**Kick-off: folding hexacopter frame**

Survey and filming crews fly and repair their own aircraft, and need a six-rotor frame that travels in a car and is quick to set up. We will sell it bare, 3,000 a year. Motors, propellers, controllers, battery and boards are the operator's.

- The rotors sit on a 690 mm circle and carry 13 inch propellers. Each gives up to 13 N at full power.
- Flying mass is 2.8 kg, including 1.2 kg of battery and camera. The bare frame stays under 750 g.
- Motors have M3 holes on a 25 mm circle, or in 16 x 19 or 19 x 25 mm cross patterns. Bases reach 32 mm across, rotors 46 mm, height 35 mm.
- Payloads hang from two 10 mm round rails at 60 mm centres. They must shift at least 80 mm fore and aft by hand for balance, with 150 mm clear beneath the rails and hangers.
- With propellers, payload and aerial off, the frame packs into a case 850 x 350 x 150 mm inside. Packing and unpacking need no tools and leave no loose parts.
- An arm set for flight must resist 10 N sideways at its motor. The legs must hold while standing and in a drifting landing.
- There must be places for a power board, a flight controller and a satellite aerial with M3 holes on a 14 mm square. Motor leads run protected.
- The pilot must be able to tell nose from tail.
- Operators replace any arm or leg with hand tools, without dismantling the hub.
- Use is outdoors, in sun, dust and light rain.

We have machining, routing, turning, sheet-metal and moulding shops, with outside suppliers for castings, extrusions, springs, coatings and standard hardware.

---

**What the loads amount to**

Six rotors at 13 N give 78 N against a weight of 2.8 x 9.81 = 27.5 N. At full power the payload therefore pulls with 1.2 x 78 / 2.8 = 33 N. Standing, each of two legs carries 13.7 N.

Neighbouring rotors on a 690 mm circle are 345 mm apart. A 13 inch propeller spans 330 mm, so the tips pass with 15 mm between them.

**Which arms fold**

Open, the front and rear rotors are 598 mm apart across the short side, far over the case's 350 mm. The side arms span 739 mm over their mounts and fit the 850 mm length as they are. So four arms fold and two stay fixed. Folding all six would add two hinges and their catches for length we don't need.

The folding arms swing sideways in their own plane, toward the fixed ones. Swinging them down would put 300 mm arms where the legs and payload are. Their pivots lie 42 mm from the centre. A full 60 degrees would make them parallel to the fixed arms, only 36 mm away, and the 42 mm wide motor mounts would collide. At 57.5 degrees the rotor lies 50 mm to the side, and the mounts clear by about 7 mm.

**A hub of two plates**

An arm's lift levers on its pivot and on a clip 42 mm further out. The clip takes 13 x 303 / 42 = 94 N and the pivot 81 N the other way. A single plate would take these on one side of the tube and twist. Two equal plates, 1.6 mm thick and 22 mm apart, hold it from above and below.

A deck stands 30 mm higher on six standoffs for battery or electronics, with the aerial's holes in the middle. A small board plate sits between the main plates for the power board.

**Tubes that carry leads**

Arms and legs are 16 x 14 mm tube. At the clip an arm bends with 13 N x 261 mm = 3.4 N m. Over a section modulus of 166 mm³ that is 20 MPa. The leads run inside, with 5.7 mm on each side of a cross screw, and leave through a 9 mm way in the motor mount.

Sheet and tube are phenolic laminate, which routs and saws cleanly and doesn't conduct beside the leads. It is strong enough for 20 MPa but soft. At 7 GPa the arm's end rises about 10 mm at full power. Carbon-epoxy in the same sizes would be several times stiffer and needs no change of shape.

**Hinge and catch without loose parts**

A locking pin or thumb screw would hold harder, but gets lost or forgotten. I use a C-shaped snap clip. Its mouth is 15.3 mm, so each jaw gives 0.35 mm as the 16 mm tube passes. I estimate 100 N to pull the tube out, which is 100 x 42 / 303 = 14 N at the motor. A second clip holds the arm folded. One clip serves both arms and legs, ten per frame.

A slit sleeve grips the tube's root, and its cross screw both pins the tube and closes the slit. Stepped screws, with a 3.74 mm shoulder in a 3.8 mm hole, are the pivot. The sleeve is 21.8 mm high in a 22 mm gap. An O-ring in each face takes up that play and brakes the hinge.

The fixed arms lie in split aluminium clamps at 42.5 and 95 mm from the centre. An M2.5 screw from below, through the lower plate and the inner clamp, sets each arm's reach and levels its motor. A dowel there would keep the arm in until the upper plate came off.

**Legs that clear the camera**

Each leg is 179 mm from pivot to skid and splays 17 degrees, which puts the skids 275 mm apart. The leg hangs between two cheeks, fixed to a post under the hub and to a lug on the outer clamp. Folding outward and up keeps it clear of the payload. Standing, the load tries to open the clip with 13.7 N x 52 mm = 0.71 N m. The clip, 36 mm from the pivot, should hold 3.6 N m.

**Rails that slide but stay put**

Clamped rails would need screws loosened at every change of battery. Instead each 10 mm rail is a push fit in two silicone grommets with 9.7 mm bores, which also damp vibration. The hangers are 178 mm apart and the rail is 280 mm long, so it could travel 92 mm while filling both grommets. Only friction would then keep the payload from sliding out and falling, so each rail end has a removable stop. It may take up (92 - 80) / 2 = 6 mm of the rail.

The stop is a hexagonal aluminium cup, 17 mm across its flats where the hanger's bore is 16 mm. It takes up 5.5 mm, which leaves 92 - 11 = 81 mm of travel. An M2.5 screw pins it across the rail, with 1.9 mm of laminate between hole and end. If the payload's whole weight of 12 N hangs on one stop, the 4 x 0.5 x 1.9 = 3.8 mm² in shear sees about 3 MPa.

Payload hangers that open go on with the stops in place. Closed ones are slid on with the stops at one end off, which takes a 2 mm key. They then stay on the rails, and the payload comes off them for packing.

With half of 33 N at mid-span, a rail sees 16.5 x 178 / 4 = 734 N mm, or 22 MPa.

**Making 3,000 a year**

Plates are routed from sheet, which asks only for rounded inside corners. Tubes are sawn and drilled. Where an arm or leg enters a moulded seat, its end stops 0.5 mm short of the seat's floor, so the screw sets the depth and the saw's scatter doesn't matter.

Sleeves and motor mounts run at 18,000 a year each and clips at 30,000. With their seats, slits and screw bosses they suit injection moulding in PA6-GF30, with draft and melted-in brass inserts. The tees at the feet are moulded too. Two of the six mounts are red and mark the nose.

Clamp halves, brackets, strips and rings are routed from 6061-T6 plate in two stock thicknesses, and the strips and rings are then anodised. Standoffs, posts, spacers and rail stops are turned. Bumpers are EPDM. The stepped screws are cold headed. Other screws, inserts, washers and O-rings are bought.

**Building it up, taking it apart**

The lower plate is fitted first, with hangers, posts and board plate, then the parking clips and folding arms. The clamp screws stand up through the lower plate and guide the clamps and the upper plate, and each fixed arm drops into its lower clamp halves and is pinned by its screw from below. Nut strips, deck, legs, rails and rail stops follow.

A leg comes off whole by four screws. For a fixed arm, take off its leg, unplug the leads, remove the arm's screw, slacken the four clamp screws and draw the arm out endwise. For a folding arm, take the stops off one end of the rails and draw these out, unplug the leads and remove six screws: two at the pivot and four at the clip. Then swing the arm partly in, so that its clip passes the hanger's screw heads, and draw it out. When packing, fold the arms before the legs. When unpacking, lower the legs first.

**Check against the brief**

- *Rotor circle and propellers:* met, with 15 mm between tips.
- *Motor fit:* met for all three patterns. Folded, neighbouring motors are 54 mm apart for 46 mm rotors.
- *Rotor and payload loads:* stresses are low in the arms, and in the rails while the payload hangs between the hangers. A payload on the rails' free ends, the rail stops under a jolt, the plates' narrow webs and the clips are to be load tested.
- *Mass under 750 g:* about 680 g by the model's volumes, to be confirmed by weighing. The leg locks and stronger skids aren't in that sum, and have to fit into the 70 g left.
- *Case:* met, at 739 x 304 x 119 mm, or 331 mm wide with the rails at the end of their travel. The flight controller on the deck has the other 31 mm of height.
- *Payload shift of 80 mm:* met for travel, 81 mm between the end stops. The force to slide the rails by hand is to be tested.
- *150 mm clear below:* met, about 169 mm under the hangers once the skids have sagged.
- *No tools or loose parts:* met. By estimate 14 to 22 N at a motor or skid opens any clip, and every part stays on the frame.
- *10 N at an open arm's motor:* 14 N estimated, to be tested along with the clip's life.
- *Legs:* standing has a margin of five by estimate. A drifting landing is missed: (3.6 - 0.71) N m / 0.181 m = 16 N outward at a loaded skid opens the clip. Each leg needs a positive, captive lock that springs shut as the leg comes down, so that it can't be forgotten, and is released by hand, at the price of another action when packing. The side load it must bear in such a landing has still to be worked out.
- *Boards, aerial and leads:* met, with the flight controller strapped to the deck beside the aerial.
- *Nose marking:* met by the red mounts.
- *Replacing arms and legs:* met. The two fixed arms need the leg off and the clamps slackened, but the upper plate stays on.
- *Outdoor use:* the materials suit dust and light rain. For sun, the PA6, above all the red, must be a UV-stabilised grade, which isn't specified yet. The clips' grip and the laminate's stiffness, wet and dry, are to be tested.

The main weak spot is the laminate's softness. If flight tests show the arms swaying, carbon-epoxy goes in at the same sizes. The skids are next: even standing, they sag about 2 mm until the tees touch the floor, and on rough ground a hard landing can break one. That stays open: they need a thicker wall or carbon-epoxy, sized for such a landing before release.

I have yet to put the leg locks and stronger skids into the model below. They hold up its release, for safety.

design.py (build123d, millimetres) builds the pieces and their assembly, and ends with product, the parts list, where each made piece names the folder of its shop programs. Its other words: bodies: what moves as one, the first standing still; joins: how the copies of a body hold; joints: a tree, each at 0 in the pose drawn; holds_by: the pair that keeps a setting, or hand, or load; lifted: off the floor for this move; stops: copies that meet at the end of a range; followers: pushed along until they touch; order: each copy with the way it comes from, and how far; show: about six seconds of the product at work; limbs: a latch, tab or flap that bends as part of its piece; carries: the load of its use; yearly: how many are made in a year; spec: the ratings, loads, sizes and flows of such a product; tools: tool points with their payload. Part 1 of 2:

FILE: design.py
"""Folding 690 mm hexacopter frame. The nose, with its two red motor mounts, points to -y."""

import math

from build123d import *


# ---- Layout
MOTOR_R = 345
SHEET = 1.6
GAP = 22  # between the centre plates, and between the cheeks of a leg
ARM_D, ARM_BORE = 16, 14  # arms and legs; a thinner wall would go oval in the clips
SEAT_D = 16.1  # moulded seats of the 16 mm tubes; all are slit, and a screw through each pins its tube and draws the slit shut
END_ROOM = 0.5  # between a sawn end and the floor of its seat, so that the screw alone sets the tube's depth
ROD_D, ROD_BORE, ROD_L = 10, 9, 280  # skids and rails
FOLD_ANGLES = (60, 120, 240, 300)
PIVOT_R = 42
ARM_FOLD = 57.5  # just short of parallel, so that the motor mounts pass each other
OPEN_CLIP, PARK_CLIP, LEG_CLIP = 42, 66, 36  # from the pivot, along the tube
LEG_X, LEG_DROP = 85, 13  # the leg's pivot: out from the centre, and under the lower plate
SPLAY, LEG_FOLD = 17, 74.9  # folded, the tee meets the fixed arm
LEG_L, LEG_TUBE_L = 179, 160  # pivot to skid, and the tube
RAIL_X, RAIL_DROP, RING_Y = 30, 12, 89  # 60 mm gimbal rail standard
RAIL_SHIFT = -13.5  # the rails are set forward, for a camera
CLAMP_X = (42.5, 95)  # the outer clamp's holes keep one diameter of laminate to the rim
FIXED_TUBE_FROM = 38
POST_X = 70
STANDOFF_AT = (41, 20)
SPACER_AT = (23, 21)
DRAFT, LEAD_IN = 1, 0.5

M25, M25_CLEAR, M25_CLOSE, M3, M3_CLEAR = 2.5, 2.7, 2.6, 3, 3.2  # close: where a screw pins a tube
THREAD_DEPTH = 5.2
INSERT_D, INSERT_L, SHORT_INSERT_L = 3.5, 4, 3  # the moulded hole; the insert's knurl melts into its wall
WASHER_D, WASHER_T = 6, 0.5
# Screws that bear on nylon take 0.08 N m, on a washer 0.15 N m: 15 MPa at most, and the pinched tube is the spring that keeps them tight
CROSS_SEAT, CROSS_BORE, CROSS_BOSS_D, CROSS_BOSS = 9.6, 5, 7, 12.8  # cross screws of sleeve and tee
PIVOT_HOLE, PIVOT_PLAY = 3.8, 0.06
STEP_HEAD_D, STEP_HEAD_H, STEP_L, STEP_SHANK = 5, 1.8, 1.8, 6.5  # the shoulder covers its insert, and is longer than the thickest sheet
STEP_NECK_D, STEP_NECK_L, STEP_KEY, STEP_KEY_DEPTH = 1.9, 0.8, 2, 1.2  # thread relief under the shoulder

CORNER_R = 1.3
PLATE_RIM = [(99, 30), (96, 31.5), (76.5, 63), (76.5, 66), (45.5, 82), (45.5, 96), (44.5, 98), (42.5, 99), (23, 99), (19.5, 93.5)]
PLATE_CENTRE = [(34, 11), (30, 16.5), (21.5, 16.5), (19, 18.5), (19, 28.5), (15, 33), (9, 33), (7, 31)]
PLATE_END_WINDOW = [(16.5, 51), (25.5, 65.5), (19.5, 76), (12, 76), (10, 73.5)]
PLATE_SIDE_WINDOW = [(51, 14), (75, 14), (79, 22), (63.5, 45), (64.5, 48), (60.5, 54), (48.5, 55), (37.5, 36), (44.5, 25), (46, 19.5)]
PLATE_SLOT = [(9.5, 2.5), (7.5, 3), (6, 5)]
PLATE_SLOT_X = (56.5, 83.5)
PLATE_SPARE_HOLES = [(15.5, 88.5), (20.5, 50.5), (74.5, 56.5), (82, 44), (90.5, 34)]
DECK_RIM = [(74.5, 8), (78, 12), (78, 27), (72, 33), (58, 33), (54, 28.5)]
DECK_CROSS_SLOT_X, DECK_STRAP_AT, DECK_STRAP = (27, 60), (63, 21), (14, 3.5)  # for battery straps
DECK_AERIAL_PITCH, DECK_WIRE_D = 14, 5  # foot of the satellite aerial's mast
STRAP_SLOT = [(15, 0.8), (12.5, 3.2), (8.5, 3.2), (7, 1.6)]
STRAP_Y = 19
BOARD_RIM = [(21, 13), (26.5, 17.5), (26.5, 23), (19, 30), (9, 30), (7, 28.5)]  # sides
CHEEK_RIM = [(66, -0.2), (66, -7), (69, -10.5), (72.5, -11.5), (73.5, -17), (72.5, -19.5), (75, -32), (77.5, -33.5), (78, -39),
             (69.5, -53), (70.5, -58), (74, -60.5), (79, -60), (81, -57.5), (86.5, -56), (88.5, -56.5), (92.5, -55), (94.5, -52), (94, -44),
             (97, -28), (99, -25.5), (102.5, -14), (106, -12.5), (110, -2), (105.5, 7.5), (99.5, 7.5), (99.5, -4.5), (92, -4.5), (92, -0.2)]
CHEEK_WINDOW = [(83.5, -17.5), (80.5, -21.5), (83, -30.5), (82, -32.5), (84.5, -39), (88, -39), (90.5, -32.5), (90.5, -30), (94.5, -22), (91.5, -17.5)]
CHEEK_SLOT_L = 6  # sets the splay
MOTOR_PLATE_TOP = 4.6  # above the tube's axis
MOTOR_PLATE_RIM = [(24, 8), (22.5, 12), (22.5, 18), (20, 20.5), (7, 20.5), (4.5, 18.8), (-10, 18.8), (-12.5, 20.5), (-20, 20.5), (-23, 17), (-25.7, 11)]
MOTOR_SCREW_AT = (19, 17)  # their heads clear a motor's foot of 46 mm
MOTOR_CENTRE_D, MOTOR_CIRCLE, MOTOR_PATTERN = 10, 25, (19, 16)  # M3 motor feet: 25 mm circle; 16 x 19 and 19 x 25 by two slots
MOTOR_TIE_X, MOTOR_LEAD_X, MOTOR_LEAD_SLOT = 15.5, -18, (20, 4)

# ---- Motor mount, about the motor's axis
TRAY_RIM = [(24.5, 8.5), (23, 12.5), (23, 18.5), (20.5, 21.2), (7, 21.2), (4.5, 20), (-10, 20), (-12.5, 21.2), (-20.5, 21.2), (-23.5, 17.5), (-26.5, 12), (-33, 9.5)]
TRAY_POCKET = [(22.5, 8), (20.7, 13.5), (15.5, 13.5), (15.5, 19.2), (7.5, 19.2), (5, 18), (-15.5, 18), (-15.5, 13.5), (-23.5, 13.5), (-25, 9)]
TRAY_BOTTOM, TRAY_FLOOR = -4, 1.8
TRAY_ACCESS_D, TRAY_TIE_AT, TRAY_TIE = 6, (-9, 15.5), (6, 2)  # ways for the heads of the motor's M3 screws, and for the controller's tie
COLLAR_FROM, COLLAR_TO, TUBE_END = -58, -26, -28
COLLAR_W, COLLAR_SHOULDER, COLLAR_FLAT, COLLAR_TOP, COLLAR_BOTTOM = 20.4, 4.8, 12, 11.3, -10.5
COLLAR_SCREW_X, COLLAR_PAD = -45, (14, 23, 8)
COLLAR_VENT_X, COLLAR_VENT, COLLAR_VENT_DEPTH = (-51, -37.5, -33.5), (9, 1.6), 1.5
COLLAR_NOTCH_X, COLLAR_NOTCH = (-49.5, -43, -35.5), (2, 8.2, 7.2)
COLLAR_SLIT, COLLAR_SLIT_Y, COLLAR_SLIT_TO = 1.3, 4.4, -34
LEAD_D, LEAD_L, LEAD_Z = 9, 10, -2  # the leads' way opens into the tray, and through its floor to the controller

# ---- Pivot sleeve, about its pivot; +x along the tube
SLEEVE_H, SLEEVE_W, SLEEVE_FLAT, SLEEVE_L = 21.8, 21.6, 8, 29.5
SLEEVE_NOSE = [(-3.5, 5.8), (-6.5, 2.5)]
SLEEVE_LAND = [(19.5, 3.5), (16.5, 6.5)]  # the raised face round the pivot, which lies on the plate
SOCKET_X, SLEEVE_SCREW_X = 8, 23
FORK_X, FORK_GAP, SLEEVE_LEAD_D = 6.5, 12.2, 11.5
SLEEVE_SLIT, SLEEVE_SLIT_FROM = 1.4, 6.2
# An O-ring in each face, squeezed by a fifth, takes up the end play. The pair brakes a hinge with about 0.17 N m; a folded leg weighs 0.05 N m
O_RING_BORE, O_RING_CORD, GROOVE_D, GROOVE_DEPTH = 6, 1.5, 10, 1.05

# ---- The clip, one for arms and legs, about the tube; the tail points to +y
# It holds about 100 N: 4.2 N m on an open arm, 14 N at its motor, and 3.6 N m on a leg, five times what the flying weight of 2.8 kg asks.
# A jaw bears a rotor's full lift at 30 to 40 MPa, and strains 1% as the tube snaps through; the clips take up moisture before they are fitted.
CLIP_W, CLIP_DRAFT = 10, 0.5
CLIP_MOUTH, CLIP_GRIP, CLIP_BACK = 15.3, 0.13, 2.2  # each jaw's barb presses the seated tube home, and gives 0.35 as it snaps through
CLIP_SCREWS, CLIP_TAIL, CLIP_BAR, CLIP_WEB, CLIP_WINDOW_R = (10, 19), (6.9, 22.2), 4.5, 2, 2
CLIP_LIP, CLIP_TIP_R = [(-7, 8.3), (-8, 8.6), (-8, 9.4)], 3
CLIP_JAW = [(-2, 10), (1, 10.7), (5, 10.7)]  # its back: thickest at the root, with room to spring under the plate
JAW_END, JAW_CENTRE, JAW_SWING = 1.5, (4.3, 8.5), 3.4  # where its free end begins, and the centre and angle of its bending

# ---- Tee and rubber pieces
TEE_L, TEE_D, TEE_END_D, TEE_WAIST = 38, 15, 13.6, 20
TEE_H, TEE_SOCKET_D, TEE_RIM_D, TEE_RIM_H, TEE_SCREW_Z = 31, 20, 25, 2.5, 23.5
TEE_BORE, TEE_SLIT, TEE_CORE_Z = 10.05, 1, 7.2  # one slit runs down through the leg's seat into the skid's
SKID_SCREW_SEAT, SKID_SCREW_BOSS = 7, 9.3
BUMPER_D, BUMPER_L, BUMPER_BAND, BUMPER_END_D, BUMPER_NECK_D, BUMPER_END = 19, 22, 7, 16, 14, 5
BUMPER_GRIP, BUMPER_SEAT, BUMPER_HOLLOW_D, BUMPER_SKIN = 9.6, 14, 7, 3
GROMMET_D, GROMMET_FLANGE, GROMMET_BORE = 22, 2.5, 9.7  # the bore grips the 10 mm rail

# ---- Aluminium pieces
THIN_PLATE, THICK_PLATE = 4.76, 12.7  # stock plate, 3/16 and 1/2 inch
CLAMP_W, CLAMP_T, CLAMP_SPLIT, CLAMP_SCREW_Y = 28, THIN_PLATE, 0.6, 11
LUG_L, LUG_H, LUG_SCREW = THICK_PLATE - CLAMP_T, 5.6, (102.5, 4.4)  # the screw: out from the centre, and above the lower plate's underside
STRIP_H, STRIP_END, STRIP_WAIST, STRIP_WAIST_L = THIN_PLATE, 5.5, 3.5, 12
RING_D, RING_BORE, RING_T, RING_TOP, RING_SCREW_X = 22, 16, THIN_PLATE, 20, 7
STANDOFF_L, STANDOFF_AF, STANDOFF_HEX_L, STANDOFF_WAIST_D, STANDOFF_RAMP = 30, 5, 6.5, 4.4, 1.5
POST_AF, POST_WAIST_D, POST_WAIST_Z, POST_RAMP = 6.35, 5.2, (3.5, 7), 1.5
SPACER_D, SPACER_L = 5, 8
STOP_AF, STOP_L, STOP_BORE = 17, 7.5, 10.1  # a cup over the rail's end, too wide for the hanger's bore
STOP_GRIP, STOP_SCREW_Z = 5.5, 2.3  # the length of rail it takes up, and its screw, from the mouth
BREAK = 0.3

# ---- Sizes that follow
FACE = GAP / 2 + SHEET  # outer faces of the plates and cheeks
PIVOT_Z = BUMPER_D / 2 + LEG_L * math.cos(math.radians(SPLAY))
ARM_Z = PIVOT_Z + LEG_DROP + FACE
TUBE_ROOT, TUBE_TIP = SOCKET_X + END_ROOM, TUBE_END - END_ROOM  # from the pivot, and from the motor's axis
FOLDING_TUBE_L = MOTOR_R + TUBE_TIP - PIVOT_R - TUBE_ROOT
FIXED_TUBE_L = MOTOR_R + TUBE_TIP - FIXED_TUBE_FROM
TIP_HOLE = TUBE_TIP - COLLAR_SCREW_X
ROOT_HOLE = SLEEVE_SCREW_X - TUBE_ROOT
TEE_SEAT = LEG_L - TUBE_ROOT - LEG_TUBE_L - END_ROOM
TRAY_TOP = MOTOR_PLATE_TOP - SHEET
STEP_D = PIVOT_HOLE - PIVOT_PLAY
GROMMET_L = RING_T + 2 * GROMMET_FLANGE
UP = (Align.CENTER, Align.CENTER, Align.MIN)
DOWN = (Align.CENTER, Align.CENTER, Align.MAX)
QUARTERS = ((1, 1), (-1, 1), (-1, -1), (1, -1))


# ---- Helpers for outlines
def about_x(half):
    return half + [(x, -y) for x, y in reversed(half)]


def about_y(half):
    return half + [(-x, y) for x, y in reversed(half)]


def about_both(quarter):
    return about_x(about_y(quarter))


def four(*points):
    return [(sx * x, sy * y) for x, y in points for sx, sy in QUARTERS]


def outline(points, radius=0):
    """A polygon with rounded corners, facing +z."""
    area = sum(a[0] * b[1] - b[0] * a[1] for a, b in zip(points, points[1:] + points[:1]))
    with BuildSketch() as shape:
        Polygon(*(points if area > 0 else points[::-1]), align=None)
        if radius:
            fillet(shape.vertices(), radius)
    return shape.sketch


def drafted(sketch, *amounts, angle=DRAFT):
    """The sketch extruded by each amount, narrowing by the angle as it leaves its plane."""
    with BuildPart() as body:
        for face in sketch.faces():
            for amount in amounts:
                way = face.normal_at() * math.copysign(1, amount)
                prism = extrude(face, amount, mode=Mode.PRIVATE).solid()
                walls = [f for f in prism.faces() if abs(f.normal_at().dot(way)) < 0.5]
                add(prism.draft(walls, Plane(face.center(), z_dir=way), angle))
    return body.part


def section(width, shoulder, flat, top, bottom):
    """The eight-sided section of a moulded collar, drafted from its parting at the tube's axis."""
    lean = shoulder * math.tan(math.radians(DRAFT))
    return outline(about_y([(flat / 2, bottom), (width / 2 - lean, -shoulder), (width / 2, 0), (width / 2 - lean, shoulder), (flat / 2, top)]))


# ---- Frames of the hinges: +x along the tube, +y toward the tail of the clip that holds it open, z the pivot
def arm_frame(angle):
    return Rot(0, 0, angle) * Pos(PIVOT_R, 0, 0) * Rot(0 if math.tan(math.radians(angle)) > 0 else 180, 0, 0)


def park_clip(frame):
    return frame * Rot(0, 0, -ARM_FOLD) * Pos(PARK_CLIP, 0, 0) * Rot(180, 0, 0)


def clip_screws(clip):
    return [(clip * Pos(0, y, 0)).position for y in CLIP_SCREWS]


LEG_FRAME = Pos(LEG_X, 0, -FACE - LEG_DROP) * Rot(-90, 0, 0) * Rot(0, 0, 90 - SPLAY)


# ---- Laminate plates
def make_centre_plate():
    frame = arm_frame(FOLD_ANGLES[0])
    clips = [(p.X, p.Y) for clip in (frame * Pos(OPEN_CLIP, 0, 0), park_clip(frame)) for p in clip_screws(clip)]
    rings = [(RAIL_X + s * RING_SCREW_X, RING_Y) for s in (-1, 1)]
    with BuildPart() as plate:
        with BuildSketch():
            add(outline(about_both(PLATE_RIM), CORNER_R))
            add(outline(about_both(PLATE_CENTRE), CORNER_R), mode=Mode.SUBTRACT)
            with PolarLocations(0, 2):
                add(outline(about_y(PLATE_END_WINDOW), CORNER_R), mode=Mode.SUBTRACT)
            for sx, sy in QUARTERS:
                add(outline([(sx * x, sy * y) for x, y in PLATE_SIDE_WINDOW], CORNER_R), mode=Mode.SUBTRACT)
            with Locations(*[(s * x, 0) for x in PLATE_SLOT_X for s in (-1, 1)]):
                add(outline(about_both(PLATE_SLOT), CORNER_R), mode=Mode.SUBTRACT)
        extrude(amount=SHEET)
        with Locations(*four(*clips, *rings, SPACER_AT, *[(x, CLAMP_SCREW_Y) for x in CLAMP_X], *PLATE_SPARE_HOLES), (CLAMP_X[0], 0), (-CLAMP_X[0], 0)):
            Hole(M25_CLEAR / 2)
        with Locations(*four(STANDOFF_AT), (POST_X, 0), (-POST_X, 0)):
            Hole(M3_CLEAR / 2)
        with Locations(*four((frame.position.X, frame.position.Y))):
            Hole(PIVOT_HOLE / 2)
    return plate.part


def make_deck():
    strap = outline(about_both(STRAP_SLOT), CORNER_R)
    with BuildPart() as deck:
        with BuildSketch():
            add(outline(about_both(DECK_RIM), CORNER_R))
            with Locations((0, STRAP_Y), (0, -STRAP_Y)):
                add(strap, mode=Mode.SUBTRACT)
            with Locations(*[(s * x, 0) for x in DECK_CROSS_SLOT_X for s in (-1, 1)]):
                add(strap, rotation=90, mode=Mode.SUBTRACT)
            with Locations(*four(DECK_STRAP_AT)):
                SlotOverall(*DECK_STRAP, mode=Mode.SUBTRACT)
            Circle(DECK_WIRE_D / 2, mode=Mode.SUBTRACT)
        extrude(amount=SHEET)
        with Locations(*four(STANDOFF_AT), (POST_X, 0), (-POST_X, 0)):
            Hole(M3_CLEAR / 2)
        with GridLocations(DECK_AERIAL_PITCH, DECK_AERIAL_PITCH, 2, 2):
            Hole(M3_CLEAR / 2)
    return deck.part


def make_board_plate():
    with BuildPart() as plate:
        with BuildSketch():
            add(outline(about_both(BOARD_RIM), CORNER_R))
            with Locations((0, STRAP_Y), (0, -STRAP_Y)):
                add(outline(about_both(STRAP_SLOT), CORNER_R), mode=Mode.SUBTRACT)
        extrude(amount=SHEET)
        with Locations(*four(SPACER_AT)):
            Hole(M25_CLEAR / 2)
    return plate.part


def make_hinge_cheek():
    """x runs out from the frame's centre, y up from the lower plate's underside."""
    slots = [(p.X, p.Z + FACE) for p in clip_screws(LEG_FRAME * Pos(LEG_CLIP, 0, 0))]
    with BuildPart() as cheek:
        with BuildSketch():
            add(outline(CHEEK_RIM, CORNER_R))
            add(outline(CHEEK_WINDOW, CORNER_R), mode=Mode.SUBTRACT)
            for (x, y), y_clip in zip(slots, CLIP_SCREWS):
                with Locations((x, y)):
                    SlotOverall(CHEEK_SLOT_L, M25_CLEAR, rotation=SPLAY - math.degrees(math.atan2(y_clip, LEG_CLIP)), mode=Mode.SUBTRACT)
        extrude(amount=SHEET)
        with Locations((POST_X, -POST_AF / 2), LUG_SCREW):
            Hole(M25_CLEAR / 2)
        with Locations((LEG_X, -LEG_DROP)):
            Hole(PIVOT_HOLE / 2)
    return cheek.part


def motor_holes(d):
    """The ways of a motor's four screws, in all three patterns."""
    with BuildSketch() as holes:
        with PolarLocations(MOTOR_CIRCLE / 2, 4, start_angle=45):
            Circle(d / 2)
        with PolarLocations(MOTOR_PATTERN[0] / 2, 2):
            Circle(d / 2)
        with PolarLocations((MOTOR_PATTERN[1] + MOTOR_CIRCLE) / 4, 2, start_angle=90):
            SlotCenterToCenter((MOTOR_CIRCLE - MOTOR_PATTERN[1]) / 2, d)
    return holes.sketch


def make_motor_plate():
    with BuildPart() as plate:
        with BuildSketch():
            add(outline(about_x(MOTOR_PLATE_RIM), CORNER_R))
            Circle(MOTOR_CENTRE_D / 2, mode=Mode.SUBTRACT)
            add(motor_holes(M3_CLEAR), mode=Mode.SUBTRACT)
            with Locations((MOTOR_LEAD_X, 0)):
                SlotOverall(*MOTOR_LEAD_SLOT, rotation=90, mode=Mode.SUBTRACT)
        extrude(amount=SHEET)
        with Locations((MOTOR_TIE_X, 0)):
            Hole(M3_CLEAR / 2)
        with Locations(*four(MOTOR_SCREW_AT)):
            Hole(M25_CLEAR / 2)
    return plate.part


FOLDING_TUBE_HOLES = [(ROOT_HOLE, (0, 1, 0), M25_CLOSE, 2), (FOLDING_TUBE_L - TIP_HOLE, (0, 0, 1), M25_CLOSE, 2)]
FIXED_TUBE_HOLES = [(CLAMP_X[0] - FIXED_TUBE_FROM, (0, 0, -1), M25_CLOSE, 1), (FIXED_TUBE_L - TIP_HOLE, (0, 0, -1), M25_CLOSE, 2)]
LEG_TUBE_HOLES = [(x, (0, 1, 0), M25_CLOSE, 2) for x in (ROOT_HOLE, LEG_L - TUBE_ROOT - TEE_SCREW_Z)]
SKID_HOLES = [(ROD_L / 2, (0, 1, 0), M25_CLOSE, 2)]  # on the neutral plane of a landing's bending
RAIL_HOLES = [(x, (0, 0, 1), M25_CLOSE, 2) for x in (STOP_GRIP - STOP_SCREW_Z, ROD_L - STOP_GRIP + STOP_SCREW_Z)]


def tube(d, bore, length, holes=()):
    with BuildPart() as stock:
        with BuildSketch(Plane.YZ):
            Circle(d / 2)
            Circle(bore / 2, mode=Mode.SUBTRACT)
        extrude(amount=length)
        for x, side, hole, walls in holes:
            with Locations(Plane((x, 0, 0), z_dir=side)):
                Cylinder(hole / 2, walls * d, align=UP if walls == 1 else Align.CENTER, mode=Mode.SUBTRACT)
    return stock.part


def make_folding_arm_tube():
    return tube(ARM_D, ARM_BORE, FOLDING_TUBE_L, FOLDING_TUBE_HOLES)


def make_fixed_arm_tube():
    return tube(ARM_D, ARM_BORE, FIXED_TUBE_L, FIXED_TUBE_HOLES)


def make_leg_tube():
    return tube(ARM_D, ARM_BORE, LEG_TUBE_L, LEG_TUBE_HOLES)


def make_skid():
    return tube(ROD_D, ROD_BORE, ROD_L, SKID_HOLES)


def make_rod_tube():
    return tube(ROD_D, ROD_BORE, ROD_L, RAIL_HOLES)


# ---- Mouldings
def tray_pocket():
    """The room under the motor plate, with the openings in its floor."""
    floor = TRAY_BOTTOM + TRAY_FLOOR
    with BuildPart() as room:
        add(drafted(Pos(0, 0, TRAY_TOP) * outline(about_x(TRAY_POCKET), 1), floor - TRAY_TOP))
        with BuildSketch(Plane.XY.offset(floor)) as openings:
            add(motor_holes(TRAY_ACCESS_D))
            with Locations(*about_x([TRAY_TIE_AT])):
                SlotOverall(*TRAY_TIE)
        add(drafted(openings.sketch, -TRAY_FLOOR))
        with Locations(*[(x, y, TRAY_TOP) for x, y in four(MOTOR_SCREW_AT)]):
            Cylinder(INSERT_D / 2, INSERT_L, align=DOWN)
            Cylinder(M25_CLEAR / 2, INSERT_L + 1.2, align=DOWN)
    return room.part


def collar():
    """The mount's collar; its end wall leans both ways from the parting."""
    lean = COLLAR_TOP * math.tan(math.radians(DRAFT))
    with BuildPart() as body:
        extrude(Plane.YZ.offset(COLLAR_FROM) * section(COLLAR_W, COLLAR_SHOULDER, COLLAR_FLAT, COLLAR_TOP, COLLAR_BOTTOM), COLLAR_TO - COLLAR_FROM)
        side = outline([(COLLAR_TO, 0), *about_x([(COLLAR_TO - lean, COLLAR_TOP), (COLLAR_FROM, COLLAR_TOP)])])
        extrude(Plane.XZ * side, COLLAR_W, both=True, mode=Mode.INTERSECT)
    return body.part


def make_motor_mount():
    with BuildPart() as mount:
        add(drafted(outline(about_x(TRAY_RIM), 1.5), TRAY_TOP, TRAY_BOTTOM))
        add(collar())
        with Locations((COLLAR_SCREW_X, 0)):
            add(drafted(outline(four((COLLAR_PAD[0] / 2, COLLAR_PAD[1] / 2)), 0.8), COLLAR_PAD[2] / 2, -COLLAR_PAD[2] / 2))
        add(tray_pocket(), mode=Mode.SUBTRACT)
        # Seat of the 16 mm tube, and the way for the leads
        with Locations(Plane.YZ.offset(TUBE_END)):
            Cylinder(SEAT_D / 2, TUBE_END - COLLAR_FROM, align=DOWN, mode=Mode.SUBTRACT)
            with Locations((0, LEAD_Z)):
                Cylinder(LEAD_D / 2, LEAD_L, align=UP, mode=Mode.SUBTRACT)
        with Locations(Plane.YZ.offset(COLLAR_FROM)):
            Cone(SEAT_D / 2 + LEAD_IN, SEAT_D / 2, LEAD_IN, align=UP, mode=Mode.SUBTRACT)
        # Two slits free a tongue underneath, which the collar screw draws against the tube
        slit = outline(about_x([(COLLAR_FROM - 2, COLLAR_SLIT / 2), (COLLAR_SLIT_TO, COLLAR_SLIT / 2)]), 0.4)
        with Locations(*[(0, s * COLLAR_SLIT_Y, COLLAR_BOTTOM) for s in (-1, 1)]):
            add(drafted(slit, ARM_D / 3), mode=Mode.SUBTRACT)
        with Locations((COLLAR_SCREW_X, 0)):
            Hole(M25_CLEAR / 2)
            Cylinder(INSERT_D / 2, COLLAR_TOP, align=UP, mode=Mode.SUBTRACT)
        with Locations(*[(x, 0, COLLAR_TOP) for x in COLLAR_VENT_X]):
            add(drafted(outline(four((COLLAR_VENT[1] / 2, COLLAR_VENT[0] / 2)), 0.5), -COLLAR_VENT_DEPTH), mode=Mode.SUBTRACT)
        size, y, z = COLLAR_NOTCH
        with Locations(*[(x, s * y, z) for x in COLLAR_NOTCH_X for s in (-1, 1)]):
            add(drafted(outline(four((size / 2, size / 2))), COLLAR_TOP - z, angle=-DRAFT), mode=Mode.SUBTRACT)
    return mount.part


def cross_screw_holes(seat=CROSS_SEAT, boss=CROSS_BOSS):
    """Along z: the head's counterbore above, the insert's seat below."""
    with BuildPart() as holes:
        Cylinder(M25_CLEAR / 2, 2 * boss)
        with Locations((0, 0, seat)):
            Cylinder(CROSS_BORE / 2, INSERT_L, align=UP)
        with Locations((0, 0, -boss)):
            Cylinder(INSERT_D / 2, INSERT_L, align=UP)
    return holes.part


def fork_gap():
    return drafted(Plane.YZ.offset(FORK_X) * outline(four((SLEEVE_W / 2 + 2, FORK_GAP / 2))), -2 * FORK_X, angle=-DRAFT)


def make_pivot_sleeve():
    across = Plane((SLEEVE_SCREW_X, 0, 0), z_dir=(0, 1, 0))
    with BuildPart() as sleeve:
        with BuildSketch(Plane.YZ.offset(SLEEVE_L)):
            add(section(SLEEVE_W + 1, SLEEVE_FLAT / 2, SLEEVE_FLAT, SLEEVE_H / 2, -SLEEVE_H / 2))
        extrude(amount=-2 * SLEEVE_L)
        land = outline(about_x([*SLEEVE_LAND, (-SLEEVE_L / 2, SLEEVE_LAND[-1][1])]), 1)
        add(drafted(land, SLEEVE_H / 2, -SLEEVE_H / 2))
        plan = outline(about_x([(SLEEVE_L + 4, SLEEVE_W / 2), (SOCKET_X, SLEEVE_W / 2), *SLEEVE_NOSE]), 2)
        add(drafted(plan, SLEEVE_H / 2, -SLEEVE_H / 2), mode=Mode.INTERSECT)
        with Locations(across):
            Cylinder(CROSS_BOSS_D / 2, CROSS_BOSS, align=DOWN)
        # Seat of the 16 mm tube; the leads leave between the ears
        with Locations(Plane.YZ.offset(SOCKET_X)):
            Cylinder(SEAT_D / 2, SLEEVE_L, align=UP, mode=Mode.SUBTRACT)
            Cylinder(SLEEVE_LEAD_D / 2, SOCKET_X, align=DOWN, mode=Mode.SUBTRACT)
        with Locations(Plane.YZ.offset(SLEEVE_L)):
            Cone(SEAT_D / 2, SEAT_D / 2 + LEAD_IN, LEAD_IN, align=DOWN, mode=Mode.SUBTRACT)
        add(fork_gap(), mode=Mode.SUBTRACT)
        slit = outline(about_x([(SLEEVE_L + 2, SLEEVE_SLIT / 2), (SLEEVE_SLIT_FROM, SLEEVE_SLIT / 2)]), 0.5)
        add(drafted(slit, SLEEVE_H, -SLEEVE_H, angle=-DRAFT), mode=Mode.SUBTRACT)
        with Locations(across):
            add(cross_screw_holes(), mode=Mode.SUBTRACT)
        Cylinder(INSERT_D / 2, SLEEVE_H, mode=Mode.SUBTRACT)
        with BuildSketch(Plane.XY.offset(SLEEVE_H / 2), -Plane.XY.offset(-SLEEVE_H / 2)):
            Circle(GROOVE_D / 2)
            Circle(O_RING_BORE / 2, mode=Mode.SUBTRACT)
        extrude(amount=-GROOVE_DEPTH, mode=Mode.SUBTRACT)
    return sleeve.part


def make_tube_clip():
    """A C on a windowed tail; the C's thin back springs with its jaws."""
    bore = ARM_D / 2  # the tube stops against its back
    barb = (-math.sqrt((bore - CLIP_GRIP) ** 2 - (CLIP_MOUTH / 2) ** 2), CLIP_MOUTH / 2)
    with BuildPart() as clip:
        with BuildSketch(Plane.YZ) as profile:
            with BuildLine():
                CenterArc((0, 0), bore, 0, 90)
                TangentArc((0, bore), barb, tangent=(-1, 0))
                Polyline(barb, *CLIP_LIP, *CLIP_JAW, (CLIP_TAIL[0], GAP / 2 + 0.2), (CLIP_TAIL[1], GAP / 2 + 0.2), (CLIP_TAIL[1], 0))
                mirror(about=Plane.XZ)
            make_face()
            fillet(profile.vertices().filter_by(lambda v: CLIP_JAW[0][0] < v.X < CLIP_TAIL[0] - 0.1 and abs(v.Y) > bore + 1), 2)
        add(drafted(profile.sketch, CLIP_W / 2, -CLIP_W / 2, angle=CLIP_DRAFT))
        with BuildSketch(Plane.XY.offset(-GAP / 2)) as plan:
            with Locations((0, CLIP_LIP[-1][0] - BREAK)):
                RectangleRounded(CLIP_W + BREAK, 2 * CLIP_TAIL[1], CLIP_TIP_R, align=(Align.CENTER, Align.MIN))
        extrude(plan.sketch, GAP, mode=Mode.INTERSECT)
        with BuildSketch(Plane.YZ) as window:
            with Locations((CLIP_TAIL[1] - CLIP_WEB, 0)):
                Rectangle(CLIP_TAIL[1] - CLIP_WEB - CLIP_TAIL[0], GAP - 2 * CLIP_BAR, align=(Align.MAX, Align.CENTER))
            Circle(bore + CLIP_BACK, mode=Mode.SUBTRACT)
            fillet(window.vertices(), CLIP_WINDOW_R)
        add(drafted(window.sketch, CLIP_W / 2, -CLIP_W / 2, angle=-CLIP_DRAFT), mode=Mode.SUBTRACT)
        for side in (1, -1):
            with Locations(*[Plane((0, y, side * GAP / 2), z_dir=(0, 0, side)) for y in CLIP_SCREWS]):
                Cylinder(INSERT_D / 2, CLIP_BAR + CLIP_WINDOW_R, align=DOWN, mode=Mode.SUBTRACT)
            with Locations(Plane((side * CLIP_W / 2, 0, 0), z_dir=(side, 0, 0))):
                Cone(bore - BREAK, bore + LEAD_IN, LEAD_IN + BREAK, align=DOWN, mode=Mode.SUBTRACT)
    return clip.part


def tee_socket():
    """Seat of the 16 mm leg, cored on toward the skid."""
    with BuildPart() as socket:
        with BuildSketch(Plane.XZ):
            add(outline([(0, TEE_CORE_Z), (ARM_D / 2 - 2, TEE_CORE_Z), (ARM_D / 2 - 1.2, TEE_SEAT), (SEAT_D / 2, TEE_SEAT),
                         (SEAT_D / 2, TEE_H - LEAD_IN), (SEAT_D / 2 + LEAD_IN, TEE_H), (0, TEE_H)]))
        revolve(axis=Axis.Z)
    return socket.part


def tee_slit():
    return drafted(Pos(0, 0, TEE_BORE / 4) * outline(four((TEE_SLIT / 2, TEE_L / 2 + 1))), TEE_H, angle=-DRAFT / 2)


def make_tee():
    """The skid runs along y, the leg rises along z. A screw through each tube pins it, and draws the slit shut."""
    with BuildPart() as tee:
        with BuildSketch():
            add(outline(about_x([(0, TEE_L / 2), (TEE_END_D / 2, TEE_L / 2), (TEE_D / 2, TEE_WAIST / 2)])))
        revolve(axis=Axis.Y)
        with BuildSketch(Plane.XZ):
            add(outline([(0, 0), (TEE_END_D / 2, 0), (TEE_SOCKET_D / 2, TEE_SEAT), (TEE_SOCKET_D / 2, TEE_H - TEE_RIM_H - 0.1),
                         (TEE_RIM_D / 2, TEE_H - TEE_RIM_H), (TEE_RIM_D / 2, TEE_H), (0, TEE_H)]))
        revolve(axis=Axis.Z)
        screws = [(-Plane.YZ, SKID_SCREW_SEAT, SKID_SCREW_BOSS, SKID_SCREW_BOSS), (Plane((0, 0, TEE_SCREW_Z), z_dir=(-1, 0, 0)), CROSS_SEAT, CROSS_BOSS, SLEEVE_W / 2)]
        for across, _, insert_side, head_side in screws:
            with Locations(across.offset(-insert_side)):
                Cylinder(CROSS_BOSS_D / 2, insert_side + head_side, align=UP)
        add(tee_socket(), mode=Mode.SUBTRACT)
        add(tee_slit(), mode=Mode.SUBTRACT)
        with Locations(Plane.XZ):
            Cylinder(TEE_BORE / 2, TEE_L, mode=Mode.SUBTRACT)
        for side in (1, -1):
            with Locations(Plane((0, side * TEE_L / 2, 0), z_dir=(0, side, 0))):
                Cone(TEE_BORE / 2, TEE_BORE / 2 + LEAD_IN, LEAD_IN, align=DOWN, mode=Mode.SUBTRACT)
        for across, seat, insert_side, _ in screws:
            with Locations(across):
                add(cross_screw_holes(seat, insert_side), mode=Mode.SUBTRACT)
    return tee.part


def make_skid_bumper():
    """Along z, its mouth at z = 0."""
    half = [(BUMPER_END_D / 2 - 1.5, 0), (BUMPER_END_D / 2, 1.5), (BUMPER_END_D / 2, BUMPER_END - 1), (BUMPER_NECK_D / 2, BUMPER_END),
            (BUMPER_NECK_D / 2, (BUMPER_L - BUMPER_BAND) / 2 - 1), (BUMPER_D / 2, (BUMPER_L - BUMPER_BAND) / 2 + 0.5)]
    with BuildPart() as bumper:
        with BuildSketch(Plane.XZ) as profile:
            add(outline([(0, 0), *half, *[(r, BUMPER_L - z) for r, z in reversed(half)], (0, BUMPER_L)]))
            fillet(profile.vertices().filter_by(lambda v: v.X > 1), 0.8)
        revolve(axis=Axis.Z)
        Cylinder(BUMPER_GRIP / 2, BUMPER_SEAT, align=UP, mode=Mode.SUBTRACT)
        Cylinder(BUMPER_HOLLOW_D / 2, BUMPER_L - BUMPER_SKIN, align=UP, mode=Mode.SUBTRACT)
    return bumper.part


def make_grommet():
    with BuildPart() as grommet:
        with BuildSketch(Plane.XZ) as profile:
            add(outline(about_x([(GROMMET_BORE / 2, GROMMET_L / 2), (GROMMET_D / 2, GROMMET_L / 2), (GROMMET_D / 2, RING_T / 2), (RING_BORE / 2, RING_T / 2)])))
            fillet(profile.vertices().filter_by(lambda v: abs(v.Y) > RING_T / 2 + 1), 0.8)
        revolve(axis=Axis.Z)
    return grommet.part


# ---- Aluminium pieces
def saddle(width, height):
    """A clamp's outline: the tube's axis at the origin, the plate at y = -GAP / 2."""
    with BuildSketch() as shape:
        with Locations((0, -GAP / 2)):
            Rectangle(width, height, align=(Align.CENTER, Align.MIN))
        Circle(ARM_D / 2, mode=Mode.SUBTRACT)
        fillet(shape.vertices(), 0.5)
    return shape.sketch


def half_clamp():
    """The tube runs along z."""
    with BuildPart() as clamp:
        extrude(saddle(CLAMP_W, (GAP - CLAMP_SPLIT) / 2), CLAMP_T / 2, both=True)
        with Locations(*[Plane((s * CLAMP_SCREW_Y, 0, 0), z_dir=(0, 1, 0)) for s in (-1, 1)]):
            Hole(M25_CLEAR / 2)
    return clamp.part


def make_clamp_half():
    """All six have the tapped hole; the inner lower ones take the arm's screw."""
    with BuildPart() as clamp:
        add(half_clamp())
        with Locations(Plane.XZ):
            Hole(M25 / 2)
    return clamp.part


def make_hinge_bracket():
    """The outer lower clamp half, with a lug that stands out beyond the plate and takes the leg's cheeks."""
    with BuildPart() as bracket:
        add(half_clamp())
        with BuildSketch(Plane.XY.offset(CLAMP_T / 2)):
            add(saddle(GAP, LUG_H))
        extrude(amount=LUG_L)
        with Locations(*[Plane((s * GAP / 2, LUG_SCREW[1] - FACE, LUG_SCREW[0] - CLAMP_X[1]), z_dir=(s, 0, 0)) for s in (-1, 1)]):
            Cylinder(M25 / 2, THREAD_DEPTH, align=DOWN, mode=Mode.SUBTRACT)
    return bracket.part


def make_nut_strip():
    end, waist = STRIP_END / 2, STRIP_WAIST / 2
    with BuildPart() as strip:
        with BuildSketch() as shape:
            add(outline(about_both([(CLAMP_W / 2, end), (STRIP_WAIST_L / 2 + 2, end), (STRIP_WAIST_L / 2, waist)])))
            fillet(shape.vertices().filter_by(lambda v: abs(v.X) < CLAMP_SCREW_Y), 4)
            fillet(shape.vertices().filter_by(lambda v: abs(v.X) > CLAMP_SCREW_Y), 2.5)
        extrude(amount=STRIP_H)
        with GridLocations(2 * CLAMP_SCREW_Y, 0, 2, 1):
            Hole(M25 / 2)
    return strip.part


def make_hanger_ring():
    """The rail runs along z; the flat lies at y = RAIL_DROP."""
    with BuildPart() as ring:
        with BuildSketch() as shape:
            with BuildLine():
                ThreePointArc((-RING_D / 2, 0), (0, -RING_D / 2), (RING_D / 2, 0))
                Polyline((RING_D / 2, 0), (RING_TOP / 2, RAIL_DROP), (-RING_TOP / 2, RAIL_DROP), (-RING_D / 2, 0))
            make_face()
            fillet(shape.vertices().group_by(Axis.Y)[-1], 0.5)
            Circle(RING_BORE / 2, mode=Mode.SUBTRACT)
        extrude(amount=RING_T / 2, both=True)
        with Locations(*[Plane((s * RING_SCREW_X, RAIL_DROP, 0), z_dir=(0, 1, 0)) for s in (-1, 1)]):
            Cylinder(M25 / 2, THREAD_DEPTH, align=DOWN, mode=Mode.SUBTRACT)
    return ring.part


def hexagon_bar(af, length, waist=()):
    """Hexagon bar along z with chamfered corners at its ends; waist: (radius, z) of the lower half."""
    corner = af / math.sqrt(3) + 0.1
    half = [(0, 0), (af / 2, 0), (corner, corner - af / 2), *waist]
    with BuildPart() as bar:
        with BuildSketch():
            RegularPolygon(af / 2, 6, major_radius=False)
        extrude(amount=length)
        with BuildSketch(Plane.XZ):
            add(outline(half + [(r, length - z) for r, z in reversed(half)]))
        revolve(axis=Axis.Z, mode=Mode.INTERSECT)
    return bar.part


STANDOFF_WAIST = [(STANDOFF_AF / math.sqrt(3) + 0.1, STANDOFF_HEX_L - STANDOFF_RAMP), (STANDOFF_WAIST_D / 2, STANDOFF_HEX_L)]
POST_WAIST = [(POST_AF / math.sqrt(3) + 0.1, POST_WAIST_Z[0] - POST_RAMP), *[(POST_WAIST_D / 2, z) for z in POST_WAIST_Z], (POST_AF / math.sqrt(3) + 0.1, POST_WAIST_Z[1] + POST_RAMP)]


def make_standoff():
    with BuildPart() as standoff:
        add(hexagon_bar(STANDOFF_AF, STANDOFF_L, STANDOFF_WAIST))
        with Locations(Plane.XY.offset(STANDOFF_L), -Plane.XY):
            Cylinder(M3 / 2, THREAD_DEPTH, align=DOWN, mode=Mode.SUBTRACT)
    return standoff.part


def make_hinge_post():
    with BuildPart() as post:
        add(hexagon_bar(POST_AF, GAP, POST_WAIST))
        with Locations(Plane.XY.offset(GAP), -Plane.XY):
            Cylinder(M25 / 2, THREAD_DEPTH, align=DOWN, mode=Mode.SUBTRACT)
        with Locations(Plane((0, 0, GAP / 2), z_dir=(0, 1, 0))):
            Hole(M3 / 2)
    return post.part


def make_spacer():
    with BuildPart() as spacer:
        Cylinder(SPACER_D / 2, SPACER_L, align=UP)
        chamfer(spacer.edges().filter_by(GeomType.CIRCLE), BREAK)
        Hole(M25 / 2)
    return spacer.part


def make_rail_stop():
    """Its mouth lies at z = 0; the screw comes from +y and threads into the far wall."""
    with BuildPart() as stop:
        add(hexagon_bar(STOP_AF, STOP_L))
        Cylinder(STOP_BORE / 2, STOP_GRIP + END_ROOM, align=UP, mode=Mode.SUBTRACT)
        with Locations(Plane((0, 0, STOP_SCREW_Z), z_dir=(0, 1, 0))):
            Cylinder(M25_CLEAR / 2, STOP_AF, align=UP, mode=Mode.SUBTRACT)
            Cylinder(M25 / 2, STOP_AF, align=DOWN, mode=Mode.SUBTRACT)
    return stop.part


# ---- Screws, inserts and other small pieces
def hex_socket(af, depth, top):
    with BuildPart() as socket:
        with BuildSketch(Plane.XY.offset(top)):
            RegularPolygon(af / 2, 6, major_radius=False)
        extrude(amount=-depth)
    return socket.part


def make_stepped_screw():
    """Its shoulder turns in the plate."""
    with BuildPart() as screw:
        Cylinder(STEP_HEAD_D / 2, STEP_HEAD_H, align=UP)
        chamfer(screw.edges().sort_by(Axis.Z)[-1], BREAK)
        Cylinder(STEP_D / 2, STEP_L, align=DOWN)
        Cylinder(STEP_NECK_D / 2, STEP_SHANK, align=DOWN)
        with Locations((0, 0, -STEP_SHANK)):
            Cylinder(M25 / 2, STEP_SHANK - STEP_L - STEP_NECK_L, align=UP)
        add(hex_socket(STEP_KEY, STEP_KEY_DEPTH, STEP_HEAD_H), mode=Mode.SUBTRACT)
    return screw.part


def make_cap_screw(length):
    """ISO 4762 M2.5."""
    with BuildPart() as screw:
        Cylinder(2.25, M25, align=UP)
        chamfer(screw.edges().sort_by(Axis.Z)[-1], 0.2)
        Cylinder(M25 / 2, length, align=DOWN)
        chamfer(screw.edges().sort_by(Axis.Z)[0], BREAK)
        add(hex_socket(2, 1.4, M25), mode=Mode.SUBTRACT)
    return screw.part


def make_button_screw(d, length):
    """ISO 7380."""
    head, height, key = {M25: (4.7, 1.4, 1.5), M3: (5.7, 1.65, 2)}[d]
    with BuildPart() as screw:
        with BuildSketch(Plane.XZ):
            with BuildLine():
                Polyline((0.42 * d, height), (0, height), (0, -length), (d / 2 - BREAK, -length), (d / 2, BREAK - length), (d / 2, 0), (head / 2, 0), (head / 2, 0.2))
                RadiusArc((head / 2, 0.2), (0.42 * d, height), -d)
            make_face()
        revolve(axis=Axis.Z)
        add(hex_socket(key, 0.6 * height, height), mode=Mode.SUBTRACT)
    return screw.part


def make_washer():
    """ISO 7089 M2.5."""
    with BuildPart() as washer:
        Cylinder(WASHER_D / 2, WASHER_T, align=UP)
        Hole(M25_CLEAR / 2)
    return washer.part


def make_o_ring():
    with BuildPart() as ring:
        Torus((O_RING_BORE + O_RING_CORD) / 2, O_RING_CORD / 2)
    return ring.part


def make_insert(length=INSERT_L):
    with BuildPart() as insert:
        Cylinder(INSERT_D / 2, length, align=DOWN)
        Hole(M25 / 2)
    return insert.part


# ---- Places of the copies
HUB = Pos(0, 0, ARM_Z)
FLIP = Rot(180, 0, 0)
SIDES = [HUB * Rot(0, 0, a) for a in (0, 180)]
ALONG_X = Location(Plane.YZ)  # a piece's z along x, its y up
ALONG_Y = Rot(-90, 0, 0)


def both_faces(frame, x, y, z):
    """Upward on top, then downward underneath."""
    return [frame * Pos(x, y, z), frame * Pos(x, y, -z) * FLIP]

ARMS = [HUB * arm_frame(a) for a in FOLD_ANGLES]
LEGS = [side * LEG_FRAME for side in SIDES]
HINGES = ARMS + LEGS
SLEEVES = ARMS + [f * FLIP for f in LEGS]  # a leg's cross screw has its head outward
CLIPS = [f * Pos(OPEN_CLIP, 0, 0) for f in ARMS] + [f * Pos(LEG_CLIP, 0, 0) for f in LEGS] + [park_clip(f) for f in ARMS]
MOUNT_ANGLES = (0, 180, *FOLD_ANGLES)
MOUNTS = [HUB * Rot(0, 0, a) * Pos(MOTOR_R, 0, 0) for a in MOUNT_ANGLES]
TEES = [f * Pos(LEG_L, 0, 0) * Location(Plane((0, 0, 0), x_dir=(0, 1, 0), z_dir=(-1, 0, 0))) for f in LEGS]
SKID_SCREWS = [t * Rot(0, -90, 0) for t in TEES]  # heads outward
CROSSES = [f * Pos(SLEEVE_SCREW_X, 0, 0) * ALONG_Y for f in SLEEVES] + [s * Pos(TEE_SCREW_Z, 0, 0) for s in SKID_SCREWS]
RINGS = [HUB * Pos(x, y, -FACE - RAIL_DROP) * Rot(90, 0, 0) for y in (-RING_Y, RING_Y) for x in (RAIL_X, -RAIL_X)]
RAILS = [HUB * Pos(x, RAIL_SHIFT, -FACE - RAIL_DROP) for x in (RAIL_X, -RAIL_X)]
STOPS = [r * Rot(0, 0, a) * ALONG_Y * Pos(0, 0, ROD_L / 2 - STOP_GRIP) for r in RAILS for a in (0, 180)]  # rear, then front; screw heads down
CLAMPS = [side * Pos(x, 0, 0) for side in SIDES for x in CLAMP_X]
STANDOFFS = [HUB * Pos(x, y, FACE) for x, y in [*four(STANDOFF_AT), (POST_X, 0), (-POST_X, 0)]]
SPACERS = [HUB * Pos(x, y, -GAP / 2) for x, y in four(SPACER_AT)]
ROD = Pos(0, -ROD_L / 2, 0) * Rot(0, 0, 90)
ROD_ENDS = both_faces(ALONG_Y, 0, 0, ROD_L / 2)

if __name__ == "__main__":
    centre_plate, deck, board_plate, cheek, motor_plate = make_centre_plate(), make_deck(), make_board_plate(), make_hinge_cheek(), make_motor_plate()
    folding_tube, fixed_tube, leg_tube, skid, rod_tube = make_folding_arm_tube(), make_fixed_arm_tube(), make_leg_tube(), make_skid(), make_rod_tube()
    mount, sleeve, clip, tee = make_motor_mount(), make_pivot_sleeve(), make_tube_clip(), make_tee()
    bumper, grommet, rail_stop = make_skid_bumper(), make_grommet(), make_rail_stop()
    clamp, bracket, strip, ring = make_clamp_half(), make_hinge_bracket(), make_nut_strip(), make_hanger_ring()
    standoff, post, spacer, stepped_screw = make_standoff(), make_hinge_post(), make_spacer(), make_stepped_screw()
    short_screw, cap_screw, skid_screw, cross_screw, clamp_screw = (make_cap_screw(length) for length in (5, 6, 16, 22, 30))
    button_screw, m3_screw, insert, short_insert = make_button_screw(M25, 6), make_button_screw(M3, 6), make_insert(), make_insert(SHORT_INSERT_L)
    washer, o_ring = make_washer(), make_o_ring()

    assembly = Compound(children=[
        *[HUB * Pos(0, 0, z) * centre_plate for z in (-FACE, GAP / 2)],  # Centre plate
        HUB * Pos(0, 0, FACE + STANDOFF_L) * deck,  # Deck-1
        HUB * Pos(0, 0, SPACER_L - GAP / 2) * board_plate,  # Board plate-1
        *[side * Pos(0, y, -FACE) * Rot(90, 0, 0) * cheek for side in SIDES for y in (FACE, -GAP / 2)],  # Hinge cheek
        *[m * Pos(0, 0, TRAY_TOP) * motor_plate for m in MOUNTS],  # Motor plate
        *[f * Pos(TUBE_ROOT, 0, 0) * folding_tube for f in ARMS],  # Folding arm tube
        *[side * Pos(FIXED_TUBE_FROM, 0, 0) * fixed_tube for side in SIDES],  # Fixed arm tube
        *[f * Pos(TUBE_ROOT, 0, 0) * leg_tube for f in LEGS],  # Leg tube
        *[t * ROD * skid for t in TEES],  # Skid
        *[r * ROD * rod_tube for r in RAILS],  # Rail
        *[m * mount for m in MOUNTS[:4]],  # Black motor mount
        *[m * mount for m in MOUNTS[4:]],  # Red motor mount
        *[f * sleeve for f in SLEEVES],  # Pivot sleeve
        *[c * clip for c in CLIPS],  # Tube clip
        *[t * tee for t in TEES],  # Tee
        *[t * end * Pos(0, 0, -BUMPER_SEAT) * bumper for t in TEES for end in ROD_ENDS],  # Skid bumper
        *[r * grommet for r in RINGS],  # Grommet
        *[s * rail_stop for s in STOPS],  # Rail stop
        *[s * Pos(0, STOP_AF / 2, STOP_SCREW_Z) * ALONG_Y * skid_screw for s in STOPS],  # Stop screw
        *[c * FLIP * ALONG_X * clamp for c in CLAMPS],  # Clamp half
        *[c * ALONG_X * clamp for c in CLAMPS[0::2]],  # Clamp half
        *[c * ALONG_X * bracket for c in CLAMPS[1::2]],  # Hinge bracket
        *[c * Pos(0, 0, FACE) * Rot(0, 0, 90) * strip for c in CLAMPS],  # Nut strip
        *[r * ring for r in RINGS[:2]],  # Front hanger ring
        *[r * ring for r in RINGS[2:]],  # Rear hanger ring
        *[s * standoff for s in STANDOFFS],  # Standoff
        *[side * Pos(POST_X, GAP / 2, -FACE - POST_AF / 2) * Rot(90, 0, 0) * post for side in SIDES],  # Hinge post
        *[s * spacer for s in SPACERS],  # Spacer
        *[p * stepped_screw for f in HINGES for p in both_faces(f, 0, 0, SLEEVE_H / 2 + STEP_L)],  # Stepped screw
        *[p * insert for f in SLEEVES for p in both_faces(f, 0, 0, SLEEVE_H / 2)],  # Pivot insert
        *[p * o_ring for f in HINGES for p in both_faces(f, 0, 0, SLEEVE_H / 2 - GROOVE_DEPTH + O_RING_CORD / 2)],  # Friction ring
        *[p * insert for c in CLIPS for y in CLIP_SCREWS for p in both_faces(c, 0, y, GAP / 2)],  # Clip insert
        *[p * button_screw for c in CLIPS[:4] + CLIPS[6:] for y in CLIP_SCREWS for p in both_faces(c, 0, y, FACE)],  # Clip screw
        *[p * cap_screw for c in CLIPS[4:6] for y in CLIP_SCREWS for p in both_faces(c, 0, y, FACE)],  # Leg clip screw
        *[c * Pos(0, 0, -CROSS_BOSS) * FLIP * insert for c in CROSSES],  # Cross insert
        *[c * Pos(0, 0, CROSS_SEAT) * cross_screw for c in CROSSES],  # Cross screw
        *[s * Pos(0, 0, -SKID_SCREW_BOSS) * FLIP * insert for s in SKID_SCREWS],  # Skid insert
        *[s * Pos(0, 0, SKID_SCREW_SEAT) * skid_screw for s in SKID_SCREWS],  # Skid screw
        *[m * Pos(COLLAR_SCREW_X, 0, COLLAR_BOTTOM - WASHER_T) * FLIP * cross_screw for m in MOUNTS],  # Collar screw
        *[m * Pos(COLLAR_SCREW_X, 0, COLLAR_BOTTOM) * FLIP * washer for m in MOUNTS],  # Collar washer
        *[m * Pos(COLLAR_SCREW_X, 0, COLLAR_TOP) * short_insert for m in MOUNTS],  # Collar insert
        *[m * Pos(x, y, TRAY_TOP) * insert for m in MOUNTS for x, y in four(MOTOR_SCREW_AT)],  # Mount insert
        *[m * Pos(x, y, MOTOR_PLATE_TOP) * button_screw for m in MOUNTS for x, y in four(MOTOR_SCREW_AT)],  # Motor plate screw
        *[c * Pos(0, s * CLAMP_SCREW_Y, -FACE) * FLIP * clamp_screw for c in CLAMPS for s in (-1, 1)],  # Clamp screw
        *[c * Pos(0, 0, -FACE) * FLIP * button_screw for c in CLAMPS[0::2]],  # Arm screw
        *[r * Pos(s * RING_SCREW_X, RAIL_DROP + SHEET, 0) * ALONG_Y * cap_screw for r in RINGS for s in (-1, 1)],  # Ring screw
        *[p * cap_screw for side in SIDES for x, z in ((POST_X, -POST_AF / 2), LUG_SCREW) for p in both_faces(side * Pos(x, 0, z - FACE) * ALONG_Y, 0, 0, FACE)],  # Cheek screw
        *[p * short_screw for s in SPACERS for p in both_faces(s * Pos(0, 0, SPACER_L / 2), 0, 0, SPACER_L / 2 + SHEET)],  # Spacer screw
        *[p * m3_screw for s in STANDOFFS for p in both_faces(s * Pos(0, 0, STANDOFF_L / 2), 0, 0, STANDOFF_L / 2 + SHEET)],  # Standoff screw
        *[side * Pos(POST_X, 0, -GAP / 2) * m3_screw for side in SIDES],  # Post screw
    ])


# ---- The product
def copies(piece, *numbers):
    return [f"{piece}-{n}" for n in numbers]


def run(piece, index, count):
    """The index-th run of count copies, counted from 0."""
    return copies(piece, *range(index * count + 1, (index + 1) * count + 1))


def at(frame):
    return list(frame.position)


def way(frame, *direction):
    return list((frame * Pos(*direction)).position - frame.position)


def put(what, frame, direction, travel):
    return {"put": [what] if isinstance(what, str) else what, "from": way(frame, *direction), "travel": travel}


def from_both_faces(what, frame, travel):
    return [put(what[0::2], frame, (0, 0, 1), travel), put(what[1::2], frame, (0, 0, -1), travel)]


def group(name, first, *steps):
    return {"group": name, "steps": [{"put": [first]}, *steps]}


def mount_name(k):
    return f"Black motor mount-{k + 1}" if k < 4 else f"Red motor mount-{k - 3}"


def mount_copies(k):
    return [mount_name(k), f"Motor plate-{k + 1}", f"Collar screw-{k + 1}", f"Collar washer-{k + 1}", f"Collar insert-{k + 1}",
            *run("Mount insert", k, 4), *run("Motor plate screw", k, 4)]


def sleeve_copies(k):
    return [f"Pivot sleeve-{k + 1}", f"Cross insert-{k + 1}", f"Cross screw-{k + 1}", *run("Pivot insert", k, 2), *run("Friction ring", k, 2), *run("Stepped screw", k, 2)]


def mount_steps(k):
    """The mount is built aside, pushed onto its tube and screwed through it."""
    m = MOUNTS[k]
    return [group(f"mount {k + 1}", mount_name(k), put([*run("Mount insert", k, 4), f"Collar insert-{k + 1}"], m, (0, 0, 1), 15),
                  put(f"Motor plate-{k + 1}", m, (0, 0, 1), 15), put(run("Motor plate screw", k, 4), m, (0, 0, 1), 15)),
            put(f"@mount {k + 1}", m, (1, 0, 0), 40),
            group(f"collar screw {k + 1}", f"Collar screw-{k + 1}", put(f"Collar washer-{k + 1}", m, (0, 0, 1), 25)), put(f"@collar screw {k + 1}", m, (0, 0, -1), 30)]


def clip_group(k):
    return group(f"clip {k + 1}", CLIP_NAMES[k], *from_both_faces(run("Clip insert", k, 4), CLIPS[k], 10))


def root_steps(k):
    """The clip is slid onto the tube, then the sleeve."""
    f = SLEEVES[k]
    return [clip_group(k), put(f"@clip {k + 1}", f, (-1, 0, 0), 45),
            group(f"sleeve {k + 1}", f"Pivot sleeve-{k + 1}", *from_both_faces(run("Pivot insert", k, 2), f, 10), put(f"Cross insert-{k + 1}", f, (0, -1, 0), 10),
                  *from_both_faces(run("Friction ring", k, 2), HINGES[k], 5)),
            put(f"@sleeve {k + 1}", f, (-1, 0, 0), 30), put(f"Cross screw-{k + 1}", f, (0, 1, 0), 30)]


def leg_steps(k):
    f, t, hinge = LEGS[k], TEES[k], k + len(ARMS)
    cheeks, bumpers = run("Hinge cheek", k, 2), run("Skid bumper", k, 2)
    foot = group(f"foot {k + 1}", f"Tee-{k + 1}", put([f"Cross insert-{k + 7}", f"Skid insert-{k + 1}"], t, (1, 0, 0), 10),
                 put(f"Skid-{k + 1}", t, (0, 1, 0), 165), put(f"Skid screw-{k + 1}", t, (-1, 0, 0), 20),
                 put(bumpers[0], t, (0, 1, 0), 20), put(bumpers[1], t, (0, -1, 0), 20))
    leg = group(f"leg {k + 1}", f"Leg tube-{k + 1}", *root_steps(hinge), *from_both_faces(cheeks, f, 10),
                *from_both_faces(run("Leg clip screw", k, 4) + run("Stepped screw", hinge, 2), f, 10),
                foot, put(f"@foot {k + 1}", f, (1, 0, 0), 30), put(f"Cross screw-{k + 7}", t, (-1, 0, 0), 30))
    return [leg, put(f"@leg {k + 1}", HUB, (0, 0, -1), 40), *from_both_faces(run("Cheek screw", k, 4), f, 10)]


def hub_screws(k, upper):
    """The screws that go through one centre plate into an arm's clip, and with an open arm's clip into its pivot."""
    screws = run("Clip screw", HUB_CLIPS.index(k), 4) + (run("Stepped screw", k, 2) if k < len(ARMS) else [])
    return screws[(way(CLIPS[k], 0, 0, 1)[2] > 0) != upper::2]


def above(what, travel=40):
    return put(what, HUB, (0, 0, 1), travel)


def below(what, travel=40):
    return put(what, HUB, (0, 0, -1), travel)


def made(folder, material, finish, **more):
    return {"folder": folder, "material": material, "finish": finish, **more}


CARBON = "phenolic laminate"
NYLON, ALUMINIUM = "PA6-GF30", "aluminium 6061-T6"
WEAVE, BLACK, RED, ORANGE = "#2e2e30 plastic", "#232325 plastic", "#e0263c plastic", "#e8601c anodised aluminium"
ARM_NAMES = ("rear right arm", "rear left arm", "front left arm", "front right arm")
LEG_NAMES, RAIL_NAMES = ("right leg", "left leg"), ("right rail", "left rail")
RING_NAMES = copies("Front hanger ring", 1, 2) + copies("Rear hanger ring", 1, 2)
HINGE_TUBES = copies("Folding arm tube", 1, 2, 3, 4) + copies("Leg tube", 1, 2)
MOUNT_TUBES = copies("Fixed arm tube", 1, 2) + copies("Folding arm tube", 1, 2, 3, 4)
CLIP_NAMES = run("Tube clip", 0, 10)  # open arms, legs, folded arms
HUB_CLIPS = (0, 1, 2, 3, 6, 7, 8, 9)
LOWER_HALVES = ["Clamp half-5", "Hinge bracket-1", "Clamp half-6", "Hinge bracket-2"]
JAWS = (("first", 1), ("second", -1))
RAIL_FREE = ROD_L / 2 - RING_Y - GROMMET_L / 2 - STOP_GRIP
THRUST, PAYLOAD = 13, 1.2  # N from each rotor at full power; kg of battery and camera on the rails; estimates

# The frame is sold bare: motors, controllers, boards and leads are the buyer's, so it lists no drives and no cables.
# The leads' way is open from the hub through each sleeve's fork, the tube's bore and the mount's end wall, into the tray and under it.
product = {
    "name": "Folding 690 mm carbon hexacopter frame",
    "yearly": 3000,
    "pieces": {
        "Centre plate": made("centre_plate", CARBON, WEAVE),
        "Deck": made("deck", CARBON, WEAVE),
        "Board plate": made("board_plate", CARBON, WEAVE),
        "Hinge cheek": made("hinge_cheek", CARBON, WEAVE),
        "Motor plate": made("motor_plate", CARBON, WEAVE),
        "Folding arm tube": made("folding_arm_tube", CARBON, WEAVE),
        "Fixed arm tube": made("fixed_arm_tube", CARBON, WEAVE),
        "Leg tube": made("leg_tube", CARBON, WEAVE),
        "Skid": made("skid", CARBON, WEAVE),
        "Rail": made("rod_tube", CARBON, WEAVE),
        "Black motor mount": made("motor_mount", NYLON, BLACK),
        "Red motor mount": made("motor_mount", NYLON, RED),
        "Pivot sleeve": made("pivot_sleeve", NYLON, BLACK),
        "Tube clip": made("tube_clip", NYLON, BLACK),
        "Tee": made("tee", NYLON, BLACK),
        "Skid bumper": made("skid_bumper", "rubber EPDM", "black rubber"),
        "Grommet": made("grommet", "silicone", "black rubber"),
        "Rail stop": made("rail_stop", ALUMINIUM, "aluminium"),
        "Clamp half": made("clamp_half", ALUMINIUM, "aluminium"),
        "Hinge bracket": made("hinge_bracket", ALUMINIUM, "aluminium"),
        "Nut strip": made("nut_strip", ALUMINIUM, ORANGE),
